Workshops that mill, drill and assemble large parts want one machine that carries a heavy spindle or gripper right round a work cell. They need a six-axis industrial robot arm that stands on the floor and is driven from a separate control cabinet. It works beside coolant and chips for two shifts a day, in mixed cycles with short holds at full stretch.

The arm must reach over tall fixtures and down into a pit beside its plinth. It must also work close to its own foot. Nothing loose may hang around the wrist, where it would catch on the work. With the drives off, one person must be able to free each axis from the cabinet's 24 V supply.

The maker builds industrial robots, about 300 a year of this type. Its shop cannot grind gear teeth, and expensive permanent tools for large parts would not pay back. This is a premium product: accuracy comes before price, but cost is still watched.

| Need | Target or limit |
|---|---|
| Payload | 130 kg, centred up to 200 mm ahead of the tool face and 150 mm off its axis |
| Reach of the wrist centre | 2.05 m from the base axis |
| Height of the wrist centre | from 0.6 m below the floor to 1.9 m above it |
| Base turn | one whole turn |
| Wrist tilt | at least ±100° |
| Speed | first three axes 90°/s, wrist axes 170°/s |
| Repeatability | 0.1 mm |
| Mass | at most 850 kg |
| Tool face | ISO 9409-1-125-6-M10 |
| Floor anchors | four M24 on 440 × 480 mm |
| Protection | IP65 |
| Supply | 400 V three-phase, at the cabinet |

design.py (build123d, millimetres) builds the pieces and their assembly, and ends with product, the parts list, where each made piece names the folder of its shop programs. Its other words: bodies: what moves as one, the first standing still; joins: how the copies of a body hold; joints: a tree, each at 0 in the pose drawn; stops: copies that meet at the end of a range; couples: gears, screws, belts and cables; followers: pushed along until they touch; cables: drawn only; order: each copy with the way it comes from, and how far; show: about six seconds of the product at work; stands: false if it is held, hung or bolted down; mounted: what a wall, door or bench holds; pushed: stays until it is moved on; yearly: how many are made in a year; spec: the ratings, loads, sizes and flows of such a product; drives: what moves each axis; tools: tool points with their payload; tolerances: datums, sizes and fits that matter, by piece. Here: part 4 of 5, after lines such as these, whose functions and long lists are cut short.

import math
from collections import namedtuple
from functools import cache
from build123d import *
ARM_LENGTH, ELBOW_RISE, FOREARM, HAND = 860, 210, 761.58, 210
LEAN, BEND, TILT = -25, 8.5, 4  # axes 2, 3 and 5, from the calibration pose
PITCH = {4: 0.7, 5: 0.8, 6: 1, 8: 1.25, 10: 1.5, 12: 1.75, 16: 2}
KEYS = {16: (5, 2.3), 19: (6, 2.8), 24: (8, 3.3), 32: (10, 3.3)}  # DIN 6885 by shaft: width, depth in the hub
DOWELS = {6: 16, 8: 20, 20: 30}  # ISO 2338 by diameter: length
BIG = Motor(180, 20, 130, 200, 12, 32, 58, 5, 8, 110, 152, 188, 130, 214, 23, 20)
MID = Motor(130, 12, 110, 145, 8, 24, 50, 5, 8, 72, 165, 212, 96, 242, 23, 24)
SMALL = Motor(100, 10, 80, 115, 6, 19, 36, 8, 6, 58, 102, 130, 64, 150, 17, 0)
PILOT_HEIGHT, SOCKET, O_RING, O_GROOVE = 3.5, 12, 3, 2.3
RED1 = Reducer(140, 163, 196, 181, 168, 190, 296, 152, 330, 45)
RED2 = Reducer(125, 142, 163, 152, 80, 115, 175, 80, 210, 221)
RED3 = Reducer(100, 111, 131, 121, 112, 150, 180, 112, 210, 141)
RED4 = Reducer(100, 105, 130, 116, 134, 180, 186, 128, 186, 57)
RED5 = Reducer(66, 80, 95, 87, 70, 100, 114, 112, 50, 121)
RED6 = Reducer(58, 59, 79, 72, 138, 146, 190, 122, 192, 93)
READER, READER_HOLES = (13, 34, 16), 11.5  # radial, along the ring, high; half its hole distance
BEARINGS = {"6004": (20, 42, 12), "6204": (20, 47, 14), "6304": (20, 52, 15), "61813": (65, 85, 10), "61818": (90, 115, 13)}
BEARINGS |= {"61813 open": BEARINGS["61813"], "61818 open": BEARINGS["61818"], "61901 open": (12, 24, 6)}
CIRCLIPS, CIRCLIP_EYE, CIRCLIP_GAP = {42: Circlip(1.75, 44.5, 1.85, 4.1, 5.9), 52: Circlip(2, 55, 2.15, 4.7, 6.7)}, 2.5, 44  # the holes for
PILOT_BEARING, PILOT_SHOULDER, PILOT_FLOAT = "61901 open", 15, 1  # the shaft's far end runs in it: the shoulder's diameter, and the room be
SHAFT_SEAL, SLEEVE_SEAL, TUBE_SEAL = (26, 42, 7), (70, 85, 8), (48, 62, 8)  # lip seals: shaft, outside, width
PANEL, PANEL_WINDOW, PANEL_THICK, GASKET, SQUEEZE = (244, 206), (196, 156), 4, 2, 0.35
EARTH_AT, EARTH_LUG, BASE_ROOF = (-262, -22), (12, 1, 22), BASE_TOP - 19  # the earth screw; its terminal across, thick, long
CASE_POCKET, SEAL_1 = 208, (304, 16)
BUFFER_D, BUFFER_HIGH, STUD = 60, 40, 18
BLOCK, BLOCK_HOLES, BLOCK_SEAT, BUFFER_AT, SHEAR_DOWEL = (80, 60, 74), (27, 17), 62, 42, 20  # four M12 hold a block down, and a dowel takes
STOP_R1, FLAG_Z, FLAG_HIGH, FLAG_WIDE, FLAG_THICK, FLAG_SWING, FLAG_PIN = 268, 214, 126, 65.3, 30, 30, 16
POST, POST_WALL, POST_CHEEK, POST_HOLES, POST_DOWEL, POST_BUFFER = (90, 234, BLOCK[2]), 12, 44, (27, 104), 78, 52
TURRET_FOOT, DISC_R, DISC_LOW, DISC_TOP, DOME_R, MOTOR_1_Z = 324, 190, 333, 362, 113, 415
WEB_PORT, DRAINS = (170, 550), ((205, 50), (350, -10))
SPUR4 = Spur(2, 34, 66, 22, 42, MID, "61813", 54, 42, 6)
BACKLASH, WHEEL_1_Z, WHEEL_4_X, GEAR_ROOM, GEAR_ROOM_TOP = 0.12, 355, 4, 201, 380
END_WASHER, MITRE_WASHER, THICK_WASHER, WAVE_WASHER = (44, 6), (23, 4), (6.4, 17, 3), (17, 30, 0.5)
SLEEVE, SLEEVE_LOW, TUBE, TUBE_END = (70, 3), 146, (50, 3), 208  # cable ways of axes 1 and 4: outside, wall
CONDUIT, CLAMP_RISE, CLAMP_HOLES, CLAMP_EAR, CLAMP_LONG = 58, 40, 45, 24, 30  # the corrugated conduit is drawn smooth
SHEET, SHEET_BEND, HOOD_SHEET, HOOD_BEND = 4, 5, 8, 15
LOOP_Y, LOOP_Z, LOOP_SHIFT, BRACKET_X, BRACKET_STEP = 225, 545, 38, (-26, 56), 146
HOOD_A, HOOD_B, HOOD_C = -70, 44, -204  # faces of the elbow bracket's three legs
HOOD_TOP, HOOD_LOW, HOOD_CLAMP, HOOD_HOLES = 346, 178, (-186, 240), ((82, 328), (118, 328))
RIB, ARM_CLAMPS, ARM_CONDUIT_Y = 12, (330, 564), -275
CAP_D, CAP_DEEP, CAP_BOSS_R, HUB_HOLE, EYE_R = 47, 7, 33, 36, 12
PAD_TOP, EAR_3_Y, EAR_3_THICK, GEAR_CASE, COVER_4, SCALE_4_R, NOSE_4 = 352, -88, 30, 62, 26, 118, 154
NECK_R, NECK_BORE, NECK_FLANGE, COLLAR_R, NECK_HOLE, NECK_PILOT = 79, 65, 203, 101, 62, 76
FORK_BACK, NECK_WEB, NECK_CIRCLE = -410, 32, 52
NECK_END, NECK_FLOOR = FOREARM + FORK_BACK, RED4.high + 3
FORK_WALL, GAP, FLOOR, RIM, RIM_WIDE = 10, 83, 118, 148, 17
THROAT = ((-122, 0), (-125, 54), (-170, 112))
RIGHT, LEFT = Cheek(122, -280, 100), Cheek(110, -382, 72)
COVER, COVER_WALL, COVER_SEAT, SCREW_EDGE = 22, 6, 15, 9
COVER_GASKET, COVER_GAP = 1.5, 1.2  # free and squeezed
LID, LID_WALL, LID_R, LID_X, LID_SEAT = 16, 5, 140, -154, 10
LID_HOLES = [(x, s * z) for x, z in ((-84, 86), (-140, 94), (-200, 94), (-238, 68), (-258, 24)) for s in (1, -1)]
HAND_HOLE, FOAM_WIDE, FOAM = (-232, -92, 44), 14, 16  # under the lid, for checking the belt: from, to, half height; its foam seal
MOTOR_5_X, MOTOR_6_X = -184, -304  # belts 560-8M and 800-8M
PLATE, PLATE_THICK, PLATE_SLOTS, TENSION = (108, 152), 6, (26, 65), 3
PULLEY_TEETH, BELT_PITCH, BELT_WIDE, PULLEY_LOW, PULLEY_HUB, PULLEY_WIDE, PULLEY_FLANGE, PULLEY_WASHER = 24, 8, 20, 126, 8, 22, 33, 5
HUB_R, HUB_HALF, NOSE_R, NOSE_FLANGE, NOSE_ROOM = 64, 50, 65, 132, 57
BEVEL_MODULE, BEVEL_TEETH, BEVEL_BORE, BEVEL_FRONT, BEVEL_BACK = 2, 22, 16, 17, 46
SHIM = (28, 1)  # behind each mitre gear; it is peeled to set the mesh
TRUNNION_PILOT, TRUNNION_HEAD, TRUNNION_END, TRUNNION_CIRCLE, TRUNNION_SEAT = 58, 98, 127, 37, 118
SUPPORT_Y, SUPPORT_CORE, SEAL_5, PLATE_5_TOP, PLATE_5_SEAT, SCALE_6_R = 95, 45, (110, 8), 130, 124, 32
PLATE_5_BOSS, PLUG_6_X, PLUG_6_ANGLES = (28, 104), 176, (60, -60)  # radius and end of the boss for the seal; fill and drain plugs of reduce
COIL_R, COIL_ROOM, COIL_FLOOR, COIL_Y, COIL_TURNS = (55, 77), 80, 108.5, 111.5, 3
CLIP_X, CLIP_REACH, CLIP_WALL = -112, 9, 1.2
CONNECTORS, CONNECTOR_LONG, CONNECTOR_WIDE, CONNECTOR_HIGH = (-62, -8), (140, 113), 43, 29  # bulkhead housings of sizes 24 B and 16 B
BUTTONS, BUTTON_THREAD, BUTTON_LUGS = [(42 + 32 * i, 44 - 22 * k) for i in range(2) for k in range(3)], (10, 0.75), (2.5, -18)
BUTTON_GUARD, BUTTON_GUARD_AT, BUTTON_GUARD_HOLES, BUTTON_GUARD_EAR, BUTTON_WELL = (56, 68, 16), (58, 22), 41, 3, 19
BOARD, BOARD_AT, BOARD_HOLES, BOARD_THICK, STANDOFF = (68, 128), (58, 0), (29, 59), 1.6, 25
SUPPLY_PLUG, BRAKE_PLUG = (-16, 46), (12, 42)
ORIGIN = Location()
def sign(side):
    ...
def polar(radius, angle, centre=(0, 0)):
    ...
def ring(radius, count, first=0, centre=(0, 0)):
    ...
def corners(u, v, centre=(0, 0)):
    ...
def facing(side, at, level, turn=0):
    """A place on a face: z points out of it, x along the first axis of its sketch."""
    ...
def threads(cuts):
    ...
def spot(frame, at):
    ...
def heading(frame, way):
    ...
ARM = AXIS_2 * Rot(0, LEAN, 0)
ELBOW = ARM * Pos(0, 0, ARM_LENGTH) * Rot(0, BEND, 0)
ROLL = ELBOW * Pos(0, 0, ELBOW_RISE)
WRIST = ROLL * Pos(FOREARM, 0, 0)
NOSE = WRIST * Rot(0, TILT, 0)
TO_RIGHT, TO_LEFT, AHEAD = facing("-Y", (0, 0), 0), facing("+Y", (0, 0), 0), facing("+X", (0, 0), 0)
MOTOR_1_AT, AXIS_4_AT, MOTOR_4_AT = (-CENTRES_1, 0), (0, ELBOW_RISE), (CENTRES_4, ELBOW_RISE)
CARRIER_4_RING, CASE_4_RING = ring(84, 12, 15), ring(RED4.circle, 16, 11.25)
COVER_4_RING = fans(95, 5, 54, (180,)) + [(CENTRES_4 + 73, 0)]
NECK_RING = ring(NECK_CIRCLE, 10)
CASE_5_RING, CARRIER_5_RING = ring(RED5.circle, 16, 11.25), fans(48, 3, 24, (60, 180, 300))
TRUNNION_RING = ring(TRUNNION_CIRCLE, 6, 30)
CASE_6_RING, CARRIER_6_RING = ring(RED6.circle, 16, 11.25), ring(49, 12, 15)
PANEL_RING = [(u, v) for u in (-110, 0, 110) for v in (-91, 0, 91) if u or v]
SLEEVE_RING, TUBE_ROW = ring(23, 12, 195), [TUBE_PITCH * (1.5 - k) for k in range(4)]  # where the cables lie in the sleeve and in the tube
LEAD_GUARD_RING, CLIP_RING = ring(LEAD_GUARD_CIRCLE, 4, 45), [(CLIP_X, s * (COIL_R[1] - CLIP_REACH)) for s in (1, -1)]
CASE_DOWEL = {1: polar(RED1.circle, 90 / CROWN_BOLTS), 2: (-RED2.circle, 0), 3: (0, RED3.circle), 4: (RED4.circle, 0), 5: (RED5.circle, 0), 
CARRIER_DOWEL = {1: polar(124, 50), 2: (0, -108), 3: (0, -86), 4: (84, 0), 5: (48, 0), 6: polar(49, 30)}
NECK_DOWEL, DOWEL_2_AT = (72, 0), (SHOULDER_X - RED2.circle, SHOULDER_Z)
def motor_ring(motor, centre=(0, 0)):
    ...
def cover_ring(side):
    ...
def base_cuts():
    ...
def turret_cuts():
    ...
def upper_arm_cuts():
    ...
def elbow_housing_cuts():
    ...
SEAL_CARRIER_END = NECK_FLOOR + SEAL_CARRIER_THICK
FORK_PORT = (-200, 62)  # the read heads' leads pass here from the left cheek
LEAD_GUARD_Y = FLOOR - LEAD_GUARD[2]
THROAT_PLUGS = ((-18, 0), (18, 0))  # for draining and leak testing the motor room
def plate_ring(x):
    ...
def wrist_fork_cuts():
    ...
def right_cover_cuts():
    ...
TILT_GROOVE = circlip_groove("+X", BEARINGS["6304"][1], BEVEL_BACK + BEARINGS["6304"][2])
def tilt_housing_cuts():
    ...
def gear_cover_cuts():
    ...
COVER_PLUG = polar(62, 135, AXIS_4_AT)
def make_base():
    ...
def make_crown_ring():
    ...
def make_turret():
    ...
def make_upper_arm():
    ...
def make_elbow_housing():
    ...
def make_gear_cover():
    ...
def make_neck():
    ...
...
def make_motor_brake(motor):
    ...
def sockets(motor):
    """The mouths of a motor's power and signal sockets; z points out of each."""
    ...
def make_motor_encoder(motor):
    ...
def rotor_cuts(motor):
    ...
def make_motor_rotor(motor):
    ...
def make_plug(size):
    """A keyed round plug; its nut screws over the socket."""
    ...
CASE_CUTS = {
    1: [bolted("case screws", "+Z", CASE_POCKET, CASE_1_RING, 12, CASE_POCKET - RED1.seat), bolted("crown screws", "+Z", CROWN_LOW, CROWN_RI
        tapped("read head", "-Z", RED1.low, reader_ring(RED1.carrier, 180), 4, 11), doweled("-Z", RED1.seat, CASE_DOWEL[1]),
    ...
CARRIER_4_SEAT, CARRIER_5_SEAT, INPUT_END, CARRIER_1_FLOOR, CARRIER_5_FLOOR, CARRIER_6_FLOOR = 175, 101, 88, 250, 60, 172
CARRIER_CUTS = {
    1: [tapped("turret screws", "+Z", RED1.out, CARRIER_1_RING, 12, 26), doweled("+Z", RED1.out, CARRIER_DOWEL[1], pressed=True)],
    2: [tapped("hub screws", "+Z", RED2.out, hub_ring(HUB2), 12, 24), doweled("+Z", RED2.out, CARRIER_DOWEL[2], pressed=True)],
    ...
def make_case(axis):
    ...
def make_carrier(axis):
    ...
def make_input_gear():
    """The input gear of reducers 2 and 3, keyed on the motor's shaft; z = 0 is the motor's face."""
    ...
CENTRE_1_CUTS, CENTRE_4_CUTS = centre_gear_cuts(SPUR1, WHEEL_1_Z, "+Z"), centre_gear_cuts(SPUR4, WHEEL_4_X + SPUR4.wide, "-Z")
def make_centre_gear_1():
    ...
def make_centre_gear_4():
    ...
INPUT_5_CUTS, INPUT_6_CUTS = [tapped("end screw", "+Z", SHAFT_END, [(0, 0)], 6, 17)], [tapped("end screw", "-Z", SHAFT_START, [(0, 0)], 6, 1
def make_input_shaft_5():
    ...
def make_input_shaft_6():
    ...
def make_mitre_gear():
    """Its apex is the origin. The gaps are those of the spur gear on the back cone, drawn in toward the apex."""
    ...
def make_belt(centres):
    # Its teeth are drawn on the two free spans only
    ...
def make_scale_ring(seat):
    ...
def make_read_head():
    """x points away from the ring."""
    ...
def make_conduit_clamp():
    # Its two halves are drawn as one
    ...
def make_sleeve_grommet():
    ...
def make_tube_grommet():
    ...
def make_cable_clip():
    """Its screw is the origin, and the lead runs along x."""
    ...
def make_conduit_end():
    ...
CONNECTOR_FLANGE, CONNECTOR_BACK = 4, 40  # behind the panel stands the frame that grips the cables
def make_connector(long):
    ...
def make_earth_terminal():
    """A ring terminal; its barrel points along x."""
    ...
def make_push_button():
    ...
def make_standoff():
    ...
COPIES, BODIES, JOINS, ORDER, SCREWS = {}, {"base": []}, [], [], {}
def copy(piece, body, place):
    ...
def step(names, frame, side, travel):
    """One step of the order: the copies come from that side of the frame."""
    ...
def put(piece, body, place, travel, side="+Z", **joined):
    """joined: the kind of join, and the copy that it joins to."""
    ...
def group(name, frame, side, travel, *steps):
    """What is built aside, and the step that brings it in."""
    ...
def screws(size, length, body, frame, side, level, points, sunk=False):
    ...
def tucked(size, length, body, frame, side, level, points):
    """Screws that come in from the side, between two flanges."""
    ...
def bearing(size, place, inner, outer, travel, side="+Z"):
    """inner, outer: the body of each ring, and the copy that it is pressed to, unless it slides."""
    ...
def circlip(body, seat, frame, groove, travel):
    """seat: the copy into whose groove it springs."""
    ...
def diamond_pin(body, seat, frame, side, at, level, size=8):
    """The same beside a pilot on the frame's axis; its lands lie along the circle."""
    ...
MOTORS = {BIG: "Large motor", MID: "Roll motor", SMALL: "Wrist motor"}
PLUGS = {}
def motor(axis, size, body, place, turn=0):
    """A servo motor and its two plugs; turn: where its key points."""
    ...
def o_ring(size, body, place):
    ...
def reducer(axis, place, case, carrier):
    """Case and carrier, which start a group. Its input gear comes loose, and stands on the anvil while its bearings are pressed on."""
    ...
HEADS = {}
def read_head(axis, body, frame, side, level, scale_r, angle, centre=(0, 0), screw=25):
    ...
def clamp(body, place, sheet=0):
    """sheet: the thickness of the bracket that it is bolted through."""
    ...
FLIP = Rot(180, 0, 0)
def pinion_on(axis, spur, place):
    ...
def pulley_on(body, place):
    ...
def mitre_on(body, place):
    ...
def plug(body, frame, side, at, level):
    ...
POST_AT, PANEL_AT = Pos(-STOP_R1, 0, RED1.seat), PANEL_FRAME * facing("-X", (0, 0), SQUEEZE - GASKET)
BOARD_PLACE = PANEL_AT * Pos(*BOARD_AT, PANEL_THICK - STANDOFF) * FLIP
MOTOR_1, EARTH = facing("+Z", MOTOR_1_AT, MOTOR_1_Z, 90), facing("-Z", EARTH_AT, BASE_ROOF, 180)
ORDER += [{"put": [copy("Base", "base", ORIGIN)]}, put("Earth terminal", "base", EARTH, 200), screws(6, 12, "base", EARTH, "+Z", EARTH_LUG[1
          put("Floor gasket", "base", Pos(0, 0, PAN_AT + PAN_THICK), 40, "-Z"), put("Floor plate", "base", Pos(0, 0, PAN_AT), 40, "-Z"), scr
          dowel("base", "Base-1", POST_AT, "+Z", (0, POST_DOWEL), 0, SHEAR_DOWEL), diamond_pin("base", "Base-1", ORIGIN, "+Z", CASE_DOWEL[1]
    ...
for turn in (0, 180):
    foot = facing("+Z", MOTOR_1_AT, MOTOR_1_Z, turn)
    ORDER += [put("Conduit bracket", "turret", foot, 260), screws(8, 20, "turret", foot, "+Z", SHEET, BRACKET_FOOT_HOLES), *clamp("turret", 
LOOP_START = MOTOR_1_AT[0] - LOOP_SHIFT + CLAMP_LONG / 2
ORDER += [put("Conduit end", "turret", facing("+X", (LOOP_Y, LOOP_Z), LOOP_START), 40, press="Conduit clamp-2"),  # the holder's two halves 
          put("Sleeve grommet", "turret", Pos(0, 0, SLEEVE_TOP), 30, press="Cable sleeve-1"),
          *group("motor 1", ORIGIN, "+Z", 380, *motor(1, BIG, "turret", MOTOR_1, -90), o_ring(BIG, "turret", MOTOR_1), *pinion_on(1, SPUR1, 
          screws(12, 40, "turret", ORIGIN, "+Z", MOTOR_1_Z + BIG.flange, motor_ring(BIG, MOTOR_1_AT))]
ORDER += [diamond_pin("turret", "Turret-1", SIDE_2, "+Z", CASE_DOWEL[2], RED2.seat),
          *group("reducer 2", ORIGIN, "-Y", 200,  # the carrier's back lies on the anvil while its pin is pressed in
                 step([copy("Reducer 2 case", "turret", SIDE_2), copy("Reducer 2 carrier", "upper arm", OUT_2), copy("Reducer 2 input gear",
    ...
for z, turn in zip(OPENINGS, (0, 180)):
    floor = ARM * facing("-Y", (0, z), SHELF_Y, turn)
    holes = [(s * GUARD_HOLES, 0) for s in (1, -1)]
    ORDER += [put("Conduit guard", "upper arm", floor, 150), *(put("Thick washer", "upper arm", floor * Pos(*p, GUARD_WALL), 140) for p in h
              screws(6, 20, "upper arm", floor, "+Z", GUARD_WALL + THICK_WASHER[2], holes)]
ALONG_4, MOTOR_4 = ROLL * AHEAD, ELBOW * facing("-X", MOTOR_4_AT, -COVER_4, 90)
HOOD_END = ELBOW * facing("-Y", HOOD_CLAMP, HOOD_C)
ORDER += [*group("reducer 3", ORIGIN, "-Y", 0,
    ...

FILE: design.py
          *group("centre gear 4", ROLL, "-X", 320,
                 put("Centre gear 4", "centre gear 4", ALONG_4, 0),
                 bearing("61813 open", ALONG_4 * Pos(0, 0, RED4.back), ("centre gear 4", "Centre gear 4-1"), ("elbow", None), 80),
                 put("Centre wheel 4", "centre gear 4", ROLL * facing("-X", (0, 0), WHEEL_4_X + SPUR4.wide), 60),
                 screws(6, 25, "centre gear 4", ALONG_4, "-Z", WHEEL_4_X + SPUR4.wide - 15, ring(SPUR4.circle, 6)),
                 bearing(SPUR4.bearing, ROLL * facing("-X", (0, 0), 0), ("centre gear 4", "Centre gear 4-1"), ("elbow", None), 30)),
          *group("gear cover", ROLL, "-X", 420,
                 put("Gear cover", "elbow", ELBOW, 0), put("Cable tube", "elbow", ROLL * facing("-X", (0, 0), TUBE_END), 50, "-Z", press="Gear cover-1")),
          screws(8, 30, "elbow", ROLL, "-X", 9 - COVER_4, COVER_4_RING), plug("elbow", ELBOW, "-X", COVER_PLUG, -COVER_4),
          put("Tube grommet", "elbow", ROLL * facing("-X", (0, 0), -COVER_4), 30, press="Cable tube-1"),
          *group("motor 4", ROLL, "-X", 260, *motor(4, MID, "elbow", MOTOR_4, 90 + 180 / SPUR4.pinion), o_ring(MID, "elbow", MOTOR_4),
                 *pinion_on(4, SPUR4, MOTOR_4 * Rot(0, 0, 90 + 180 / SPUR4.pinion))),
          screws(8, 25, "elbow", ELBOW, "-X", -COVER_4 - MID.flange, motor_ring(MID, MOTOR_4_AT)),
          put("Elbow bracket", "elbow", ELBOW, 320, "-Y"), screws(8, 25, "elbow", ELBOW, "-Y", HOOD_A - HOOD_SHEET, HOOD_HOLES), *clamp("elbow", HOOD_END, HOOD_SHEET),
          put("Conduit end", "elbow", HOOD_END * facing("-X", (0, CLAMP_RISE), -CLAMP_LONG / 2), 40, press="Conduit clamp-5")]  # the holder's two halves clamp it

# ---- neck and wrist: axes 5 and 6
SIDE_5, OUT_5, LEFT_5, ALONG_6 = WRIST * TO_RIGHT, NOSE * TO_RIGHT, NOSE * TO_LEFT, NOSE * AHEAD
MOTOR_5, MOTOR_6 = WRIST * facing("+Y", (MOTOR_5_X, 0), -FLOOR), WRIST * facing("-Y", (MOTOR_6_X, 0), FLOOR)
MITRE_6 = ALONG_6 * Rot(0, 0, 180 / BEVEL_TEETH)
ORDER += [*group("seal carrier", ALONG_4, "-Z", 0,
                 put("Seal carrier", "forearm", ALONG_4, 0, press="Neck-1"), put("Tube seal", "forearm", ALONG_4 * Pos(0, 0, SEAL_CARRIER_END) * FLIP, 20, "-Z", press="Seal carrier-1"))[:1],
          *group("forearm", ROLL, "+X", 60,
                 put("Wrist fork", "forearm", WRIST, 0), *(plug("forearm", WRIST, "+X", p, THROAT[0][0]) for p in THROAT_PLUGS),
                 diamond_pin("forearm", "Wrist fork-1", WRIST, "-X", NECK_DOWEL, FORK_BACK), diamond_pin("forearm", "Wrist fork-1", SIDE_5, "+Z", CASE_DOWEL[5], RED5.seat, 6),
                 put("Trunnion seal", "forearm", WRIST * TO_LEFT * Pos(0, 0, SUPPORT_Y - 1 - SEAL_5[1]), 80, press="Wrist fork-1"),
                 bearing("61818", LEFT_5 * Pos(0, 0, SUPPORT_Y), ("tilt", None), ("forearm", "Wrist fork-1"), 80),
                 put("Neck", "forearm", ALONG_4, 30, "-Z"), screws(12, 55, "forearm", ALONG_4, "-Z", NECK_END - NECK_WEB, NECK_RING), step("@seal carrier", ALONG_4, "-Z", 40)),
          *tucked(10, 40, "forearm", ALONG_4, "+Z", NECK_FLANGE, CASE_4_RING),
          *group("input 6", NOSE, "-X", 0,
                 put("Reducer 6 input shaft", "input 6", MITRE_6, 0),
                 bearing(PILOT_BEARING, ALONG_6 * Pos(0, 0, CARRIER_6_FLOOR), ("input 6", "Reducer 6 input shaft-1"), ("flange", None), 20),
                 bearing("6304", ALONG_6 * Pos(0, 0, BEVEL_BACK), ("input 6", "Reducer 6 input shaft-1"), ("tilt", None), 60, "-Z"), *mitre_on("input 6", MITRE_6))[:1],
          *group("reducer 6", NOSE, "+X", 0,
                 reducer(6, ALONG_6, "tilt", "flange"), put("Shaft seal", "flange", ALONG_6 * Pos(0, 0, RED6.back), 20, "-Z", press="Reducer 6 carrier-1"),
                 *(plug("tilt", ALONG_6 * Rot(0, 0, angle), "+X", (0, PLUG_6_X), RED6.flange - 1.5) for angle in PLUG_6_ANGLES),
                 put("Scale ring 6", "flange", ALONG_6 * Pos(0, 0, RED6.back + 3), 120, "-Z", glue="Reducer 6 carrier-1"), *read_head(6, "tilt", ALONG_6, "-Z", RED6.low, SCALE_6_R, 0))[:1],
          *group("tilt housing", NOSE, "+X", 220,
                 put("Tilt housing", "tilt", NOSE, 0), *(plug("tilt", NOSE, side, (0, 0), sign(side) * (HUB_R + 0.5)) for side in ("+Z", "-Z")),
                 diamond_pin("tilt", "Tilt housing-1", OUT_5, "+Z", CARRIER_DOWEL[5], RED5.out, 6), diamond_pin("tilt", "Tilt housing-1", ALONG_6, "+Z", CASE_DOWEL[6], RED6.seat, 6),
                 step("@input 6", NOSE, "+X", 160), circlip("tilt", "Tilt housing-1", NOSE, TILT_GROOVE, 130),
                 step("@reducer 6", NOSE, "+X", 160), *tucked(6, 25, "tilt", ALONG_6, "-Z", NOSE_FLANGE, CASE_6_RING)),
          step([copy("Reducer 5 case", "forearm", SIDE_5), copy("Reducer 5 carrier", "tilt", OUT_5)], WRIST, "-Y", 130),
          screws(10, 70, "tilt", OUT_5, "+Z", CARRIER_5_SEAT, CARRIER_5_RING),
          *group("bearing plate", SIDE_5, "+Z", 0,
                 put("Bearing plate", "forearm", SIDE_5, 0), bearing("6004", SIDE_5 * Pos(0, 0, RED5.high), ("input 5", "Reducer 5 input shaft-1"), ("forearm", "Bearing plate-1"), 40, "-Z"),
                 circlip("forearm", "Bearing plate-1", SIDE_5, PLATE_GROOVE, 30),
                 put("Shaft seal", "forearm", SIDE_5 * Pos(0, 0, PLATE_5_BOSS[1] + SHAFT_SEAL[2]) * FLIP, 20, press="Bearing plate-1"))[:1],
          *group("input 5", SIDE_5, "+Z", 100,  # a sleeve on the inner ring presses it onto the shaft
                 put("Reducer 5 input shaft", "input 5", SIDE_5, 0), step("@bearing plate", SIDE_5, "+Z", 70),
                 bearing(PILOT_BEARING, SIDE_5 * Pos(0, 0, CARRIER_5_FLOOR) * FLIP, ("input 5", "Reducer 5 input shaft-1"), ("tilt", None), 20)),
          screws(8, 40, "forearm", SIDE_5, "+Z", PLATE_5_SEAT, CASE_5_RING), *(plug("forearm", SIDE_5, "+Z", p, PLATE_5_TOP) for p in PLATE_PLUGS),
          put("Key 6", "input 5", SIDE_5 * Pos(0, 0, SHAFT_KEYS[1][1]), 8, "+X"),
          *group("trunnion", WRIST, "+Y", 170,
                 put("Trunnion", "tilt", LEFT_5, 0), put("Shaft seal", "tilt", LEFT_5 * Pos(0, 0, SEAL_6_Y + SHAFT_SEAL[2]) * FLIP, 40, "-Z", press="Trunnion-1"), put("Cross shaft", "cross shaft", LEFT_5, 130),
                 bearing("6204", LEFT_5 * Pos(0, 0, BEVEL_BACK), ("cross shaft", "Cross shaft-1"), ("tilt", "Trunnion-1"), 60, "-Z"),
                 bearing("6204", LEFT_5 * Pos(0, 0, OUTER_SEAT), ("cross shaft", "Cross shaft-1"), ("tilt", "Trunnion-1"), 60),
                 *(put(f"Key {KEYS[shaft][0]}", "cross shaft", LEFT_5 * Pos(0, 0, middle), 20, "+X") for shaft, middle in SHAFT_KEYS), *mitre_on("cross shaft", LEFT_5)),
          screws(6, 80, "tilt", LEFT_5, "+Z", TRUNNION_SEAT, TRUNNION_RING),
          put("Lead guard", "forearm", WRIST * facing("+Y", (0, 0), LEAD_GUARD_Y), 60), screws(4, 10, "forearm", WRIST, "+Y", FLOOR, LEAD_GUARD_RING),
          *(put("Cable clip", "forearm", WRIST * facing("+Y", p, FLOOR, 180 * (p[1] > 0)), 40) for p in CLIP_RING), screws(4, 10, "forearm", WRIST, "+Y", FLOOR + 2 * CLIP_WALL, CLIP_RING),
          put("Scale ring 5", "tilt", LEFT_5 * Pos(0, 0, SCALE_5_Y), 50, glue="Trunnion-1"), *read_head(5, "forearm", WRIST, "+Y", FLOOR, TRUNNION_HEAD / 2, 90, screw=20),
          *group("tool flange", ALONG_6, "+Z", 30,  # it lies on its face while its pin is pressed in
                 put("Tool flange", "flange", ALONG_6, 0), diamond_pin("flange", "Tool flange-1", ALONG_6, "-Z", CARRIER_DOWEL[6], RED6.out, 6)),
          screws(8, 20, "flange", ALONG_6, "+Z", HAND - 9, CARRIER_6_RING)]
for axis, place, x, side, shaft, driven in ((5, MOTOR_5, MOTOR_5_X, "-Y", SIDE_5, "input 5"), (6, MOTOR_6, MOTOR_6_X, "+Y", LEFT_5, "cross shaft")):
    middle = WRIST * facing(side, (x, 0), 0)
    ORDER += group(f"motor {axis}", WRIST, side, 230, *motor(axis, SMALL, "forearm", place), put("Motor plate", "forearm", middle * Pos(0, 0, FLOOR), 60),
                   screws(6, 16, "forearm", middle, "+Z", FLOOR + PLATE_THICK, motor_ring(SMALL)))
    ORDER.append(screws(6, 16, "forearm", middle, "+Z", FLOOR + PLATE_THICK, plate_ring(0)))
    near, far = pulley_on(f"motor {axis} rotor", middle), pulley_on(driven, shaft)
    ORDER += [near[0], far[0], put(f"Belt {axis}", "forearm", WRIST * facing(side, (0, 0), sign(side) * (PULLEY_LOW + PULLEY_HUB + 1)), 40), *near[1:], *far[1:]]
for name, side, shape in (("Right", "-Y", RIGHT), ("Left", "+Y", LEFT)):
    rim = WRIST * facing(side, (0, 0), sign(side) * (RIM + COVER_GAP))
    ORDER += [put(f"{name} gasket", "forearm", rim * Pos(0, 0, -COVER_GAP), 40), put(f"{name} cover", "forearm", rim, 40), screws(5, 25, "forearm", rim, "+Z", COVER_SEAT, cover_ring(shape))]
LID_AT = SIDE_5 * Pos(0, 0, RIM + COVER_GAP + COVER)
ORDER += [*group("belt lid", LID_AT, "+Z", 30, put("Belt lid", "forearm", LID_AT, 0), put("Lid seal", "forearm", LID_AT * Pos(0, 0, (LID - LID_WALL - FOAM) / 2), 30, "-Z", glue="Belt lid-1")),
          screws(5, 20, "forearm", LID_AT, "+Z", LID_SEAT, LID_HOLES)]

# ---- connector panel
FRONT = PANEL_AT * Pos(0, 0, PANEL_THICK)
ORDER += [put("Panel gasket", "base", PANEL_AT * Pos(0, 0, -GASKET), 40),
          *group("connector panel", PANEL_AT, "+Z", 90,
                 put("Connector panel", "base", PANEL_AT, 0), *(put("Standoff", "base", FRONT * Pos(*p, 0) * FLIP, 40, "-Z", press="Connector panel-1") for p in STANDOFF_RING),
                 *(s for p in BUTTONS for s in (put("Brake release button", "base", FRONT * Pos(*p, 0), 30), put("Button nut", "base", PANEL_AT * Pos(*p, 0) * FLIP, 40))),
                 *(put(name, "base", FRONT * Pos(u, 0, 0), 40) for name, u in zip(("Power connector", "Signal connector"), CONNECTORS)),
                 screws(4, 10, "base", FRONT, "+Z", CONNECTOR_FLANGE, connector_ring()),
                 put("Button guard", "base", FRONT * Pos(*BUTTON_GUARD_AT, 0), 30), screws(4, 10, "base", FRONT, "+Z", BUTTON_GUARD_EAR, BUTTON_GUARD_RING),
                 put("Brake release board", "base", BOARD_PLACE, 30), screws(4, 10, "base", BOARD_PLACE, "+Z", BOARD_THICK, corners(*BOARD_HOLES))),
          screws(6, 16, "base", FRONT, "+Z", 0, PANEL_RING)]


POWER_CABLE, SIGNAL_CABLE, HEAD_LEAD, EARTH_WIRE, WIRE = {1: 12, 2: 12, 3: 12, 4: 9, 5: 8, 6: 8}, 6.5, 4, 4.5, 1.4
CLIP_Y = FLOOR + CLIP_WALL + HEAD_LEAD / 2
LOOP_X, TAIL_X = -178, {5: -452, 6: -425}  # middle of the conduit's loop; ends of the wrist cables' loops
Station = namedtuple("Station", "body at way")


def leaving(body, place, at=(0, 0, 0), way=(0, 0, 1)):
    return Station(body, Vector(spot(place, at)), Vector(heading(place, way)))


def entering(body, place, at=(0, 0, 0)):
    return leaving(body, place, at, (0, 0, -1))


def over(body, frame, *points):
    return [(body, Vector(spot(frame, p))) for p in points]


def laid(start, out, bends, back, end, widest=130):
    """From one station to another: straight out, round the corners in the widest arcs that fit, and straight in."""
    line = [start[:2], *[(start.body, start.at + start.way * out)] * bool(out), *bends, *[(end.body, end.at - end.way * back)] * bool(back), end[:2]]
    legs = [b - a for (_, a), (_, b) in zip(line, line[1:])]
    ways = [leg.normalized() for leg in legs]
    share = [0, *(math.tan(math.radians(a.get_angle(b)) / 2) + 1e-6 for a, b in zip(ways, ways[1:])), 0]
    stations = [start]
    for k, (body, corner) in enumerate(line[1:-1], 1):
        radius = min(widest, legs[k - 1].length / (share[k - 1] + share[k]), legs[k].length / (share[k] + share[k + 1]))
        a, b = ways[k - 1], ways[k]
        crown = corner + (b - a).normalized() * radius * (math.hypot(1, share[k]) - 1)
        for station in (Station(body, corner - a * radius * share[k], a), *[Station(body, crown, (a + b).normalized())] * (share[k] > 0.4), Station(body, corner + b * radius * share[k], b)):
            if min((station.at - other.at).length for other in (stations[-1], end)) > 2:
                stations.append(station)
    return stations + [end]


def flowing(start, points, end):
    """From one station to another in a smooth curve through the points."""
    line = [start.at, *(p for _, p in points), end.at]
    ways = [((b - a) * (c - b).length ** 2 + (c - b) * (b - a).length ** 2).normalized() for a, b, c in zip(line, line[1:], line[2:])]
    return [start, *(Station(*p, way) for p, way in zip(points, ways)), end]


def beside(stations, at):
    """The way of one cable in a bundle."""
    u, moved = Vector(0, 0, 1), []
    for body, middle, way in stations:
        u = (u - way * u.dot(way)).normalized()
        moved.append(Station(body, middle + u * at[0] + way.cross(u) * at[1], way))
    return moved


def cable(d, *runs, finish="black rubber"):
    stations = [s for run in runs for s in run]
    stations = [s for s, after in zip(stations, stations[1:] + [None]) if s is not after]
    return {"d": d, "finish": finish, "through": [[s.body, [round(c, 2) for c in s.at], [round(c, 4) for c in s.way]] for s in stations]}


AHEAD_X, BACK_X = (1, 0, 0), (-1, 0, 0)
# From the turret's holder to the upper arm's, the conduit is 845 long; it needs 805 with the arm level, and bows out sideways until then
CONDUIT_WAY = [
    leaving("turret", ORIGIN, (LOOP_START - 10, LOOP_Y, LOOP_Z), BACK_X),
    *(leaving("turret", Pos(LOOP_X, 0, LOOP_Z) * Rot(0, 0, angle), (0, LOOP_Y, 0), BACK_X) for angle in range(0, 181, 45)),
    *flowing(leaving("turret", ORIGIN, (MOTOR_1_AT[0] + LOOP_SHIFT + CLAMP_LONG / 2, -LOOP_Y, LOOP_Z), AHEAD_X),
             over("turret", ORIGIN, (40, -288, 546), (112, -384, 558), (214, -444, 550)) + over("upper arm", ARM, (-72, -400, 34), (-12, -318, 86), (-4, -282, 198)),
             leaving("upper arm", ARM, (0, ARM_CONDUIT_Y, ARM_CLAMPS[0] - CLAMP_LONG / 2))),
    *flowing(leaving("upper arm", ARM, (0, ARM_CONDUIT_Y, ARM_CLAMPS[1] + CLAMP_LONG / 2)),
             over("upper arm", ARM, (-14, -284, 700), (6, -290, 830)) + over("elbow", ELBOW, (44, -286, 100), (-22, -264, 200)),
             leaving("elbow", HOOD_END, (CLAMP_LONG / 2, 0, CLAMP_RISE), BACK_X)),
    leaving("elbow", HOOD_END, (10 - CLAMP_LONG / 2, 0, CLAMP_RISE), BACK_X)]
MOTOR_BODIES = {1: "turret", 2: "turret", 3: "elbow", 4: "elbow", 5: "forearm", 6: "forearm"}


def motor_cable(axis, kind):
    """kind 0: power and brake; 1: the motor's encoder and sensor, and the axis's read head."""
    k, s = 2 * (axis - 1) + kind, 1 - 2 * kind
    d, end = SIGNAL_CABLE if kind else POWER_CABLE[axis], entering(MOTOR_BODIES[axis], PLUGS[axis][kind])
    x, y = SLEEVE_RING[k]
    low, high = leaving("base", ORIGIN, (x, y, SLEEVE_LOW - 20)), leaving("turret", ORIGIN, (x, y, MOTOR_1_Z))
    start = entering("base", FRONT, (CONNECTORS[kind], 13 * (axis - 3.5), -CONNECTOR_BACK))
    runs = [laid(start, 90, [], 72 + y / 4 + x / 2, low)]
    if axis == 1:
        return cable(d, *runs, laid(high, 70 + 20 * kind, over("turret", ORIGIN, (-40, 190, 590)) * (1 - kind), 85 - 20 * kind, end))
    if axis == 2:
        return cable(d, *runs, laid(high, 55 + 15 * kind, over("turret", ORIGIN, (34, 168 - 20 * kind, 560 - 60 * kind)), 70, end))
    inside = beside([leaving("turret", ORIGIN, (LOOP_START + 40, LOOP_Y, LOOP_Z), BACK_X), *CONDUIT_WAY, leaving("elbow", HOOD_END, (-CLAMP_LONG / 2 - 40, 0, CLAMP_RISE), BACK_X)], polar(15, 45 * k))
    runs += [laid(high, 75 + y, [], 84 + x, inside[0]), inside]
    if axis == 3:
        return cable(d, *runs, laid(inside[-1], 62 + 14 * kind, over("elbow", ELBOW, (-296 - 12 * kind, -110, 220), (-205 - 12 * kind, -50, 124), (-186 - 12 * kind, 60, 30 + 40 * s)), 75, end))
    if axis == 4:
        return cable(d, *runs, laid(inside[-1], 46 + 10 * kind, over("elbow", ELBOW, (-280 - 10 * kind, -104, 216), (-222, -50 - 10 * kind, 140), (-222, -24, 70 - 14 * kind)), 50 + 16 * kind, end))
    across = TUBE_ROW[k - 8]
    tube_in, neck_out = leaving("elbow", ROLL, (-COVER_4 - 10, across, 0), AHEAD_X), leaving("forearm", WRIST, (FORK_BACK - 10, across, 0), AHEAD_X)
    tail = TAIL_X[axis] + 7.4 * kind
    runs += [laid(inside[-1], HOOD_CLAMP[0] - 55 - tail, [], -COVER_4 - 10 - tail, tube_in)]
    if axis == 5:
        return cable(d, *runs, laid(neck_out, 40, over("forearm", WRIST, (-360, 20, -72 * s), (-240, 92, -72 * s)), 32, end))
    return cable(d, *runs, laid(neck_out, 48, over("forearm", WRIST, (-361, -92, 14 * s)), 32, end))


def head_lead(axis, body, side, out, bends, back, to=None):
    """From a side of a read head to the signal plug of that axis."""
    start = leaving(body, HEADS[axis], (side[0] * READER[0] / 2, side[1] * READER[1] / 2, READER[2] / 2), (*side, 0))
    return cable(HEAD_LEAD, laid(start, out, bends, back, to or entering(MOTOR_BODIES[axis], PLUGS[axis][1], (0, 5.4, 0))))


def spiral(count=24):
    """The turns of lead 6 round axis 5; they end at the bottom, heading back."""
    start = 42 + TILT
    sweep = 360 * COIL_TURNS + 90 - start
    rise = lambda t: (COIL_R[1] - COIL_R[0]) * t ** 1.25
    return [leaving("tilt" if k < count / 2 else "forearm", WRIST * TO_LEFT * Rot(0, 0, start + sweep * k / count), (COIL_R[0] + rise(k / count), 0, COIL_Y), (0, 1, 0)) for k in range(count + 1)]


def lead_6():
    """Back through the tilt housing, out through the trunnion, round axis 5 in the spiral, and through a clip to the motor room."""
    start, way, turns = leaving("tilt", NOSE, (RED6.low - READER[2], SCALE_6_R + 10, 0), BACK_X), LEFT_5 * LEAD_EXIT, spiral()
    inward = over("tilt", NOSE, (98, TRUNNION_CIRCLE - 1, 0), (TRUNNION_CIRCLE - 2, TRUNNION_CIRCLE - 1, 0)) + over("tilt", way, (-3.8, 0, 0))
    clip, (x, z) = leaving("forearm", WRIST, (CLIP_X, CLIP_Y, -COIL_R[1]), BACK_X), FORK_PORT
    onward = over("forearm", WRIST, (x + 34, CLIP_Y + 3, -z - 8), (x - 6, CLIP_Y + 3, -z - 4), (x - 6, 60, -z - 8), (-246, -84, -60))
    return cable(HEAD_LEAD, laid(start, 6, inward, 0, leaving("tilt", way, (21.5, 0, 0), AHEAD_X), 3.5 * HEAD_LEAD), turns, laid(turns[-1], 62, [], 30, clip, 30),
                 laid(clip, 20, onward, 24, entering("forearm", PLUGS[6][1], (5.4, 0, 0)), 5 * HEAD_LEAD))


def board_cable(d, at, v, reach):
    return cable(d, laid(entering("base", FRONT, (CONNECTORS[0] + 12, v, -CONNECTOR_BACK)), reach, [], reach + CONNECTOR_BACK - STANDOFF - BOARD_THICK, entering("base", BOARD_PLACE, (*at, BOARD_THICK))))


CABLES = [
    cable(CONDUIT, CONDUIT_WAY, finish="black plastic"),
    *(motor_cable(axis, kind) for axis in MOTOR_BODIES for kind in (0, 1)),
    head_lead(1, "base", (0, 1), 18, over("base", ORIGIN, (-164, 38, 126), (-236, 2, 126)), 40, leaving("base", FRONT, (CONNECTORS[1] + 10, 0, -CONNECTOR_BACK))),
    head_lead(2, "turret", (1, 0), 84.5, over("turret", ORIGIN, (WEB_PORT[0], 150, WEB_PORT[1])), 50),
    head_lead(3, "elbow", (1, 0), 22, over("elbow", ELBOW, (-50, -170, 158), (-112, -60, 146), (-160, 100, 0)), 50),
    head_lead(4, "elbow", (0, -1), 40, over("elbow", ELBOW, (60, 74, 334), (-50, 150, 300), (-200, 184, 200), (-225, 184, 100)), 36),
    head_lead(5, "forearm", (0, -1), 30, over("forearm", WRIST, *((CLIP_X + x, CLIP_Y, COIL_R[1]) for x in (26, -26)), (FORK_PORT[0] + 5, 126, FORK_PORT[1] + 4), (FORK_PORT[0] + 5, 88, FORK_PORT[1] + 4)), 26),
    lead_6(),
    cable(EARTH_WIRE, laid(entering("base", FRONT, (CONNECTORS[0] + 12, -39, -CONNECTOR_BACK)), 16, [], 16, leaving("base", EARTH, (EARTH_LUG[2], 0, 3.2), BACK_X)), finish="#9cc83c plastic"),
    board_cable(5, SUPPLY_PLUG, -26, 30), board_cable(7, BRAKE_PLUG, -13, 44),
    *(cable(WIRE, [entering("base", FRONT, (u + s * BUTTON_LUGS[0], v, level)) for level in (BUTTON_LUGS[1], -STANDOFF)], finish="red plastic") for u, v in BUTTONS for s in (1, -1))]


def placed(piece, shape):
    return [place * shape for place in COPIES[piece]]


if __name__ == "__main__":
    assembly = Compound(children=[
        COPIES["Base"][0] * make_base(),  # Base-1
        COPIES["Earth terminal"][0] * make_earth_terminal(),  # Earth terminal-1
        COPIES["Floor gasket"][0] * make_floor_gasket(),  # Floor gasket-1

        COPIES["Floor plate"][0] * make_floor_plate(),  # Floor plate-1
        *placed("Shear dowel", make_pin(SHEAR_DOWEL, DOWELS[SHEAR_DOWEL])),  # Shear dowel
        COPIES["Flag post"][0] * make_flag_post(),  # Flag post-1
        COPIES["Stop flag"][0] * make_stop_flag(),  # Stop flag-1
        COPIES["Wave washer"][0] * make_washer(*WAVE_WASHER),  # Wave washer-1
        COPIES["Flag pin"][0] * make_pin(FLAG_PIN, POST[0]),  # Flag pin-1
        COPIES["Zero plate"][0] * make_zero_plate(),  # Zero plate-1
        COPIES["Reducer 1 case"][0] * make_case(1),  # Reducer 1 case-1
        COPIES["Reducer 1 carrier"][0] * make_carrier(1),  # Reducer 1 carrier-1
        COPIES["Centre gear 1"][0] * make_centre_gear_1(),  # Centre gear 1-1
        COPIES["Sleeve seal"][0] * make_lip_seal(*SLEEVE_SEAL),  # Sleeve seal-1
        COPIES["Scale ring 1"][0] * make_scale_ring(RED1.carrier),  # Scale ring 1-1
        *placed("Read head", make_read_head()),  # Read head
        COPIES["Crown ring"][0] * make_crown_ring(),  # Crown ring-1
        COPIES["Turret seal"][0] * make_lip_seal(2 * RED1.carrier, 2 * RED1.spigot, SEAL_1[1]),  # Turret seal-1
        COPIES["Bearing 61818 open inner ring"][0] * make_bearing_ring("61818 open", False),  # Bearing 61818 open inner ring-1
        COPIES["Bearing 61818 open outer ring"][0] * make_bearing_ring("61818 open", True),  # Bearing 61818 open outer ring-1
        COPIES["Centre wheel 1"][0] * make_centre_wheel_1(),  # Centre wheel 1-1
        *placed("Bearing 61818 inner ring", make_bearing_ring("61818", False)),  # Bearing 61818 inner ring
        *placed("Bearing 61818 outer ring", make_bearing_ring("61818", True)),  # Bearing 61818 outer ring
        COPIES["Turret"][0] * make_turret(),  # Turret-1
        COPIES["Cable sleeve"][0] * make_cable_sleeve(),  # Cable sleeve-1
        COPIES["Stop dog"][0] * make_stop_dog(),  # Stop dog-1
        COPIES["Zero pointer"][0] * make_zero_pointer(),  # Zero pointer-1
        *placed("Stop block", make_stop_block()),  # Stop block
        *placed("Buffer", make_buffer()),  # Buffer
        *placed("Grease plug", make_grease_plug()),  # Grease plug
        *placed("Conduit bracket", make_conduit_bracket()),  # Conduit bracket
        *placed("Conduit clamp", make_conduit_clamp()),  # Conduit clamp
        *placed("Nut M8", make_nut(8, 13, 6.8)),  # Nut M8
        *placed("Conduit end", make_conduit_end()),  # Conduit end
        COPIES["Sleeve grommet"][0] * make_sleeve_grommet(),  # Sleeve grommet-1
        *placed("Large motor stator", make_motor_stator(BIG)),  # Large motor stator
        *placed("Large motor brake", make_motor_brake(BIG)),  # Large motor brake
        *placed("Large motor encoder", make_motor_encoder(BIG)),  # Large motor encoder
        *placed("Large motor rotor", make_motor_rotor(BIG)),  # Large motor rotor
        *placed("Plug M23", make_plug(23)),  # Plug M23
        *placed("Large motor O ring", make_o_ring(BIG)),  # Large motor O ring
        COPIES["Pinion 1"][0] * make_pinion_1(),  # Pinion 1-1
        *placed("End washer", make_end_washer()),  # End washer
        COPIES["Reducer 2 case"][0] * make_case(2),  # Reducer 2 case-1
        COPIES["Reducer 2 carrier"][0] * make_carrier(2),  # Reducer 2 carrier-1
        COPIES["Reducer 2 input gear"][0] * make_input_gear(),  # Reducer 2 input gear-1
        COPIES["Scale ring 2"][0] * make_scale_ring(RED2.carrier),  # Scale ring 2-1
        COPIES["Upper arm"][0] * make_upper_arm(),  # Upper arm-1
        *placed("Hub cap", make_hub_cap()),  # Hub cap
        *placed("Conduit guard", make_conduit_guard()),  # Conduit guard
        *placed("Thick washer", make_washer(*THICK_WASHER)),  # Thick washer
        COPIES["Elbow housing"][0] * make_elbow_housing(),  # Elbow housing-1
        COPIES["Reducer 3 case"][0] * make_case(3),  # Reducer 3 case-1
        COPIES["Reducer 3 carrier"][0] * make_carrier(3),  # Reducer 3 carrier-1
        COPIES["Reducer 3 input gear"][0] * make_input_gear(),  # Reducer 3 input gear-1
        COPIES["Scale ring 3"][0] * make_scale_ring(RED3.carrier),  # Scale ring 3-1
        COPIES["Reducer 4 case"][0] * make_case(4),  # Reducer 4 case-1
        COPIES["Reducer 4 carrier"][0] * make_carrier(4),  # Reducer 4 carrier-1
        COPIES["Centre gear 4"][0] * make_centre_gear_4(),  # Centre gear 4-1
        COPIES["Scale ring 4"][0] * make_scale_ring(SCALE_4_R),  # Scale ring 4-1
        COPIES["Bearing 61813 open inner ring"][0] * make_bearing_ring("61813 open", False),  # Bearing 61813 open inner ring-1
        COPIES["Bearing 61813 open outer ring"][0] * make_bearing_ring("61813 open", True),  # Bearing 61813 open outer ring-1
        COPIES["Centre wheel 4"][0] * make_centre_wheel_4(),  # Centre wheel 4-1
        COPIES["Bearing 61813 inner ring"][0] * make_bearing_ring("61813", False),  # Bearing 61813 inner ring-1
        COPIES["Bearing 61813 outer ring"][0] * make_bearing_ring("61813", True),  # Bearing 61813 outer ring-1
        *placed("Dowel", make_pin(8, DOWELS[8])),  # Dowel
        *placed("Diamond pin", make_diamond_pin(8, DOWELS[8])),  # Diamond pin
        *placed("Wrist diamond pin", make_diamond_pin(6, DOWELS[6])),  # Wrist diamond pin
        COPIES["Gear cover"][0] * make_gear_cover(),  # Gear cover-1
        COPIES["Cable tube"][0] * make_cable_tube(),  # Cable tube-1
        COPIES["Tube grommet"][0] * make_tube_grommet(),  # Tube grommet-1
        COPIES["Roll motor stator"][0] * make_motor_stator(MID),  # Roll motor stator-1
        COPIES["Roll motor brake"][0] * make_motor_brake(MID),  # Roll motor brake-1
        COPIES["Roll motor encoder"][0] * make_motor_encoder(MID),  # Roll motor encoder-1
        COPIES["Roll motor rotor"][0] * make_motor_rotor(MID),  # Roll motor rotor-1
        COPIES["Roll motor O ring"][0] * make_o_ring(MID),  # Roll motor O ring-1
        COPIES["Pinion 4"][0] * make_pinion_4(),  # Pinion 4-1
        COPIES["Elbow bracket"][0] * make_elbow_bracket(),  # Elbow bracket-1
        COPIES["Wrist fork"][0] * make_wrist_fork(),  # Wrist fork-1
        COPIES["Neck"][0] * make_neck(),  # Neck-1
        COPIES["Seal carrier"][0] * make_seal_carrier(),  # Seal carrier-1
        COPIES["Tube seal"][0] * make_lip_seal(*TUBE_SEAL),  # Tube seal-1
        COPIES["Reducer 6 case"][0] * make_case(6),  # Reducer 6 case-1
        COPIES["Reducer 6 carrier"][0] * make_carrier(6),  # Reducer 6 carrier-1
        COPIES["Reducer 6 input shaft"][0] * make_input_shaft_6(),  # Reducer 6 input shaft-1
        COPIES["Scale ring 6"][0] * make_scale_ring(SCALE_6_R),  # Scale ring 6-1
        *placed("Bearing 61901 open inner ring", make_bearing_ring("61901 open", False)),  # Bearing 61901 open inner ring
        *placed("Bearing 61901 open outer ring", make_bearing_ring("61901 open", True)),  # Bearing 61901 open outer ring
        COPIES["Bearing 6304 inner ring"][0] * make_bearing_ring("6304", False),  # Bearing 6304 inner ring-1
        COPIES["Bearing 6304 outer ring"][0] * make_bearing_ring("6304", True),  # Bearing 6304 outer ring-1
        COPIES["Circlip 52"][0] * make_circlip(52),  # Circlip 52-1
        *placed("Mitre shim", make_shim()),  # Mitre shim
        *placed("Mitre gear", make_mitre_gear()),  # Mitre gear
        *placed("Mitre washer", make_mitre_washer()),  # Mitre washer
        COPIES["Tilt housing"][0] * make_tilt_housing(),  # Tilt housing-1
        COPIES["Reducer 5 case"][0] * make_case(5),  # Reducer 5 case-1
        COPIES["Reducer 5 carrier"][0] * make_carrier(5),  # Reducer 5 carrier-1
        COPIES["Reducer 5 input shaft"][0] * make_input_shaft_5(),  # Reducer 5 input shaft-1
        COPIES["Bearing 6004 inner ring"][0] * make_bearing_ring("6004", False),  # Bearing 6004 inner ring-1
        COPIES["Bearing 6004 outer ring"][0] * make_bearing_ring("6004", True),  # Bearing 6004 outer ring-1
        COPIES["Circlip 42"][0] * make_circlip(42),  # Circlip 42-1
        COPIES["Bearing plate"][0] * make_bearing_plate(),  # Bearing plate-1
        *placed("Shaft seal", make_lip_seal(*SHAFT_SEAL)),  # Shaft seal
        *placed("Key 6", make_key(SMALL.shaft)),  # Key 6
        COPIES["Trunnion seal"][0] * make_lip_seal(BEARINGS["61818"][0], *SEAL_5),  # Trunnion seal-1
        COPIES["Trunnion"][0] * make_trunnion(),  # Trunnion-1
        COPIES["Cross shaft"][0] * make_cross_shaft(),  # Cross shaft-1
        *placed("Bearing 6204 inner ring", make_bearing_ring("6204", False)),  # Bearing 6204 inner ring
        *placed("Bearing 6204 outer ring", make_bearing_ring("6204", True)),  # Bearing 6204 outer ring
        COPIES["Key 5"][0] * make_key(BEVEL_BORE),  # Key 5-1
        COPIES["Lead guard"][0] * make_lead_guard(),  # Lead guard-1
        *placed("Cable clip", make_cable_clip()),  # Cable clip
        COPIES["Scale ring 5"][0] * make_scale_ring(TRUNNION_HEAD / 2),  # Scale ring 5-1
        COPIES["Tool flange"][0] * make_tool_flange(),  # Tool flange-1
        *placed("Wrist motor stator", make_motor_stator(SMALL)),  # Wrist motor stator
        *placed("Wrist motor brake", make_motor_brake(SMALL)),  # Wrist motor brake
        *placed("Wrist motor encoder", make_motor_encoder(SMALL)),  # Wrist motor encoder
        *placed("Wrist motor rotor", make_motor_rotor(SMALL)),  # Wrist motor rotor
        *placed("Plug M17", make_plug(17)),  # Plug M17
        *placed("Motor plate", make_motor_plate()),  # Motor plate
        *placed("Pulley", make_pulley()),  # Pulley
        *placed("Pulley washer", make_pulley_washer()),  # Pulley washer
        COPIES["Belt 5"][0] * make_belt(MOTOR_5_X),  # Belt 5-1
        COPIES["Belt 6"][0] * make_belt(MOTOR_6_X),  # Belt 6-1
        COPIES["Right gasket"][0] * make_right_gasket(),  # Right gasket-1
        COPIES["Right cover"][0] * make_right_cover(),  # Right cover-1
        COPIES["Left gasket"][0] * make_left_gasket(),  # Left gasket-1
        COPIES["Left cover"][0] * make_left_cover(),  # Left cover-1
        COPIES["Belt lid"][0] * make_belt_lid(),  # Belt lid-1
        COPIES["Lid seal"][0] * make_lid_seal(),  # Lid seal-1
        COPIES["Panel gasket"][0] * make_panel_gasket(),  # Panel gasket-1
        COPIES["Connector panel"][0] * make_connector_panel(),  # Connector panel-1
        *placed("Standoff", make_standoff()),  # Standoff
        *placed("Brake release button", make_push_button()),  # Brake release button
        *placed("Button nut", make_nut(10, 16, 5)),  # Button nut
        COPIES["Power connector"][0] * make_connector(CONNECTOR_LONG[0]),  # Power connector-1
        COPIES["Signal connector"][0] * make_connector(CONNECTOR_LONG[1]),  # Signal connector-1
        COPIES["Button guard"][0] * make_button_guard(),  # Button guard-1
        COPIES["Brake release board"][0] * make_brake_release_board(),  # Brake release board-1
        *placed("Screw M4x10 with thread lock", make_screw(4, 10)),  # Screw M4x10 with thread lock
        *placed("Screw M4x20 with thread lock", make_screw(4, 20)),  # Screw M4x20 with thread lock
        *placed("Screw M4x25", make_screw(4, 25)),  # Screw M4x25
        *placed("Screw M5x20 with thread lock", make_screw(5, 20)),  # Screw M5x20 with thread lock
        *placed("Screw M5x25 with thread lock", make_screw(5, 25)),  # Screw M5x25 with thread lock
        COPIES["Screw M6x12"][0] * make_screw(6, 12),  # Screw M6x12-1
        *placed("Screw M6x16 with thread lock", make_screw(6, 16)),  # Screw M6x16 with thread lock
        *placed("Screw M6x20 with thread lock", make_screw(6, 20)),  # Screw M6x20 with thread lock
        *placed("Sunk screw M6x20 with thread lock", make_sunk_screw(6, 20)),  # Sunk screw M6x20 with thread lock
        *placed("Screw M6x25 with thread lock", make_screw(6, 25)),  # Screw M6x25 with thread lock
        *placed("Screw M6x80", make_screw(6, 80)),  # Screw M6x80
        *placed("Screw M8x20 with thread lock", make_screw(8, 20)),  # Screw M8x20 with thread lock
        *placed("Screw M8x25 with thread lock", make_screw(8, 25)),  # Screw M8x25 with thread lock
        *placed("Sunk screw M8x25 with thread lock", make_sunk_screw(8, 25)),  # Sunk screw M8x25 with thread lock
        *placed("Screw M8x30", make_screw(8, 30)),  # Screw M8x30
        *placed("Screw M8x40 with thread lock", make_screw(8, 40)),  # Screw M8x40 with thread lock
        *placed("Screw M8x45 with thread lock", make_screw(8, 45)),  # Screw M8x45 with thread lock
        *placed("Screw M8x50 with thread lock", make_screw(8, 50)),  # Screw M8x50 with thread lock
        *placed("Screw M10x40", make_screw(10, 40)),  # Screw M10x40
        *placed("Screw M10x50", make_screw(10, 50)),  # Screw M10x50
        *placed("Screw M10x70", make_screw(10, 70)),  # Screw M10x70
        *placed("Screw M12x40", make_screw(12, 40)),  # Screw M12x40
        *placed("Screw M12x45", make_screw(12, 45)),  # Screw M12x45
        *placed("Screw M12x55", make_screw(12, 55)),  # Screw M12x55
        *placed("Screw M12x80", make_screw(12, 80)),  # Screw M12x80
        *placed("Screw M12x120", make_screw(12, 120)),  # Screw M12x120
        *placed("Screw M16x70", make_screw(16, 70)),  # Screw M16x70
    ])

SILVER, BLACK = "#d4d6d6 paint", "#262626 paint"
IRON, ALLOY = "ductile iron", "aluminium A356"


def made(material, finish, cuts=()):
    return {"material": material, "finish": finish, **({"threads": threads(cuts)} if threads(cuts) else {})}


def bought(name, material, finish, grams, cuts=(), more=()):
    return {"bought": name, "material": material, "finish": finish, "grams": grams, **({"threads": threads(cuts) + list(more)} if threads(cuts) or more else {})}


def thread(male, d, pitch, place, low, high):
    return {"male": male, "d": d, "pitch": pitch, "from": spot(place, (0, 0, low)), "to": spot(place, (0, 0, high))}


MADE = {
    "Base": made(IRON, BLACK, base_cuts()), "Crown ring": made(IRON, SILVER), "Turret": made(IRON, SILVER, turret_cuts()), "Upper arm": made(IRON, SILVER, upper_arm_cuts()),
    "Elbow housing": made(IRON, SILVER, elbow_housing_cuts()), "Gear cover": made(ALLOY, SILVER, gear_cover_cuts()), "Neck": made(ALLOY, SILVER),
    "Wrist fork": made(ALLOY, SILVER, wrist_fork_cuts()), "Right cover": made(ALLOY, BLACK, right_cover_cuts()), "Belt lid": made(ALLOY, BLACK), "Left cover": made(ALLOY, SILVER),
    "Tilt housing": made(IRON, SILVER, tilt_housing_cuts()), "Cable sleeve": made("structural steel S355", "blackened steel"), "Cable tube": made("structural steel S355", "blackened steel"),
    **{name: made("case-hardening steel 16MnCr5", "steel") for name in ("Pinion 1", "Centre wheel 1", "Pinion 4", "Centre wheel 4")},
    "End washer": made("steel C45", "blackened steel"), "Mitre washer": made("steel C45", "blackened steel"),
    "Pulley": made("aluminium 7075-T6", "aluminium"), "Pulley washer": made("aluminium 6061-T6", "aluminium"),
    "Bearing plate": made("aluminium 6061-T6", "aluminium", BEARING_PLATE_CUTS), "Trunnion": made("alloy steel 42CrMo4", "nickel"), "Cross shaft": made("alloy steel 42CrMo4", "steel", cross_shaft_cuts()),
    "Tool flange": made("alloy steel 42CrMo4", "blackened steel", TOOL_FLANGE_CUTS), "Stop block": made("steel C45", SILVER, STOP_BLOCK_CUTS),
    "Flag post": made(IRON, BLACK, FLAG_POST_CUTS), "Stop flag": made(IRON, BLACK), "Stop dog": made("steel C45", "blackened steel", STOP_DOG_CUTS),
    "Seal carrier": made("aluminium 6061-T6", "aluminium"), "Lead guard": made("mild steel S235", "zinc steel", LEAD_GUARD_CUTS), "Zero pointer": made("stainless steel 304", "stainless steel"),
    "Floor plate": made("mild steel S235", BLACK), "Floor gasket": made("rubber NBR", "black rubber"), "Button guard": made("PA12", "black plastic"),
    "Connector panel": made("mild steel S235", BLACK, PANEL_CUTS), "Panel gasket": made("rubber NBR", "black rubber"), "Zero plate": made("stainless steel 304", "stainless steel"),
    "Motor plate": made("mild steel S235", "zinc steel"), "Conduit bracket": made("mild steel S235", BLACK), "Elbow bracket": made("structural steel S355", BLACK),
    "Right gasket": made("rubber NBR", "black rubber"), "Left gasket": made("rubber NBR", "black rubber"), "Lid seal": made("foam", "black rubber"),
    "Conduit guard": made("PA6", "black plastic"), "Brake release board": made("FR4", "green plastic")}

MOTOR_DATA = {  # catalogue name; grams of stator, rotor, brake and encoder
    BIG: ("AC servo motor, 180 frame, 400 V, 30 N m, 4000 rpm, with 40 N m brake 24 V, absolute encoder and winding sensor", 14500, 7000, 3800, 700),
    MID: ("AC servo motor, 130 frame, 400 V, 9 N m, 4000 rpm, with 12 N m brake 24 V, absolute encoder and winding sensor", 6400, 3000, 1700, 400),
    SMALL: ("AC servo motor, 100 frame, 400 V, 6.5 N m, 4000 rpm, with 9 N m brake 24 V, absolute encoder and winding sensor", 3000, 1400, 800, 200)}
REDUCER_DATA = [  # kind, rated torque at 15 rpm and tilting moment in N m; input piece and its threads; grams of case, carrier and input
    ("hollow cycloidal reducer", 3200, 16000, "Centre gear 1", CENTRE_1_CUTS, 24000, 50000, 3300),
    ("cycloidal reducer", 4900, 11000, "Reducer 2 input gear", (), 18000, 38500, 700),
    ("cycloidal reducer", 2450, 5900, "Reducer 3 input gear", (), 7500, 20500, 700),
    ("hollow cycloidal reducer", 800, 3000, "Centre gear 4", CENTRE_4_CUTS, 6000, 10500, 2200),
    ("cycloidal reducer", 780, 2150, "Reducer 5 input shaft", INPUT_5_CUTS, 2800, 5600, 300),
    ("cycloidal reducer", 410, 1660, "Reducer 6 input shaft", INPUT_6_CUTS, 2700, 4000, 700)]
BOUGHT = {piece: {"bought": name, "finish": "zinc steel"} for piece, name in SCREWS.items()}
for size, (name, *grams) in MOTOR_DATA.items():
    necks = [thread(True, size.plug, 1, mouth, -10, 0) for mouth in sockets(size)]
    BOUGHT |= {f"{MOTORS[size]} stator": bought(name, "steel", BLACK, grams[0], motor_cuts(size)), f"{MOTORS[size]} rotor": bought(name, "steel", "steel", grams[1], rotor_cuts(size)),
               f"{MOTORS[size]} brake": bought(name, "steel", BLACK, grams[2]), f"{MOTORS[size]} encoder": bought(name, "aluminium", "#3a3a3a paint", grams[3], more=necks),
               f"Plug M{size.plug}": bought(f"keyed round plug M{size.plug}, IP67", "zinc", "nickel", round(size.plug ** 3 / 240), more=[thread(False, size.plug, 1, ORIGIN, -10, 0)])}
    if size is not SMALL:
        BOUGHT[f"{MOTORS[size]} O ring"] = {"bought": f"ORING {o_ring_bore(size)}x{O_RING}"}
for axis, (unit, (kind, torque, moment, inlet, inlet_cuts, *grams)) in enumerate(zip((RED1, RED2, RED3, RED4, RED5, RED6), REDUCER_DATA), 1):
    name = f"{kind} {unit.ratio}:1, {torque} N m, with angular contact main bearings for {moment} N m and lip seal"
    BOUGHT |= {f"Reducer {axis} case": bought(name, "steel", BLACK if axis in (1, 6) else SILVER, grams[0], CASE_CUTS[axis]),
               f"Reducer {axis} carrier": bought(name, "steel", "steel", grams[1], CARRIER_CUTS[axis]), inlet: bought(name, "steel", "steel", grams[2], inlet_cuts)}
for axis, seat in enumerate((RED1.carrier, RED2.carrier, RED3.carrier, SCALE_4_R, TRUNNION_HEAD / 2, SCALE_6_R), 1):
    BOUGHT[f"Scale ring {axis}"] = bought(f"absolute encoder scale ring, bore {2 * seat:g}", "stainless steel", "stainless steel", round(3.2 * seat))
for size, grams in zip(BEARINGS, (35, 53, 72, 65, 140, 65, 140, 5)):
    for part in ("inner", "outer"):
        BOUGHT[f"Bearing {size} {part} ring"] = bought(f"ball bearing {size}" + " 2RS" * ("open" not in size), "steel", "steel", grams)
for (bore, clip), grams in zip(CIRCLIPS.items(), (5, 8)):
    BOUGHT[f"Circlip {bore}"] = bought(f"circlip DIN 472 {bore}x{clip.thick}", "spring steel", "blackened steel", grams) | {"flexible": True}
for piece, seal, grams in (("Sleeve seal", SLEEVE_SEAL, 22), ("Tube seal", TUBE_SEAL, 15), ("Shaft seal", SHAFT_SEAL, 10)):
    BOUGHT[piece] = bought("lip seal {}x{}x{} FKM".format(*seal), "rubber FKM", "black rubber", grams)
BOUGHT |= {
    "Read head": bought("inductive absolute encoder read head 5 V, IP67", "aluminium", "aluminium", 30),
    "Mitre gear": bought(f"hardened mitre gear, module {BEVEL_MODULE}, {BEVEL_TEETH} teeth, keyed bore {BEVEL_BORE}", "steel", "steel", 130),
    "Mitre shim": bought("laminated peel shim {}x{}x{} with keyway".format(BEVEL_BORE, *SHIM), "stainless steel", "stainless steel", 3),
    "Cable clip": bought(f"P clip for a cable of {HEAD_LEAD}", "PA6", "black plastic", 1),
    "Thick washer": bought("thick washer DIN 7349, size 6", "steel", "zinc steel", 5),
    **{f"Belt {axis}": bought(f"toothed belt HTD {PULLEY_TEETH * BELT_PITCH - 2 * x}-8M-{BELT_WIDE}", "rubber", "black rubber", round(-x / 4)) for axis, x in ((5, MOTOR_5_X), (6, MOTOR_6_X))},
    **{f"Key {KEYS[shaft][0]}": bought(f"parallel key DIN 6885 A {KEYS[shaft][0]}x{KEYS[shaft][0]}x{KEY_LONG}", "steel", "steel", 4) for shaft, _ in SHAFT_KEYS},
    "Turret seal": bought(f"lip seal {2 * RED1.carrier}x{2 * RED1.spigot}x{SEAL_1[1]} FKM", "rubber FKM", "black rubber", 380),
    "Trunnion seal": bought(f"lip seal 90x{SEAL_5[0]}x{SEAL_5[1]} FKM", "rubber FKM", "black rubber", 35),
    "Hub cap": bought(f"sealing cap {CAP_D}x{CAP_DEEP}, steel with NBR rim", "steel", SILVER, 20),
    "Buffer": bought(f"polyurethane buffer {BUFFER_D}x{BUFFER_HIGH} with M10 stud", "rubber", "#d8d8d0 plastic", 190, more=[thread(True, 10, PITCH[10], ORIGIN, 0, -STUD)]),
    "Conduit clamp": bought(f"two-part holder for corrugated conduit {CONDUIT}", "PA6", "black plastic", 110),
    "Conduit end": bought(f"conduit end sleeve {CONDUIT} with cable star", "PA6", "black plastic", 70),
    **{f"{name} grommet": bought(f"split cable grommet for a bore of {outside - 2 * wall}, NBR", "rubber NBR", "black rubber", grams) for name, (outside, wall), grams in (("Sleeve", SLEEVE, 40), ("Tube", TUBE, 20))},
    "Power connector": bought("modular bulkhead connector size 24 B with cable grip, 9 poles 830 V 60 A, 9 poles 830 V 20 A, 14 poles 250 V 10 A and earth, IP65", "aluminium", "grey paint", 620),
    "Signal connector": bought("bulkhead connector size 16 B with cable grip, 72 poles 250 V 10 A and earth, IP65", "aluminium", "grey paint", 380),
    "Earth terminal": bought("ring terminal DIN 46234 6-6, tinned", "copper", "tin", 3),
    "Brake release button": bought("momentary push button 24 V 2 A, IP67", "stainless steel", "stainless steel", 8, more=[thread(True, *BUTTON_THREAD, ORIGIN, 0, -13)]),
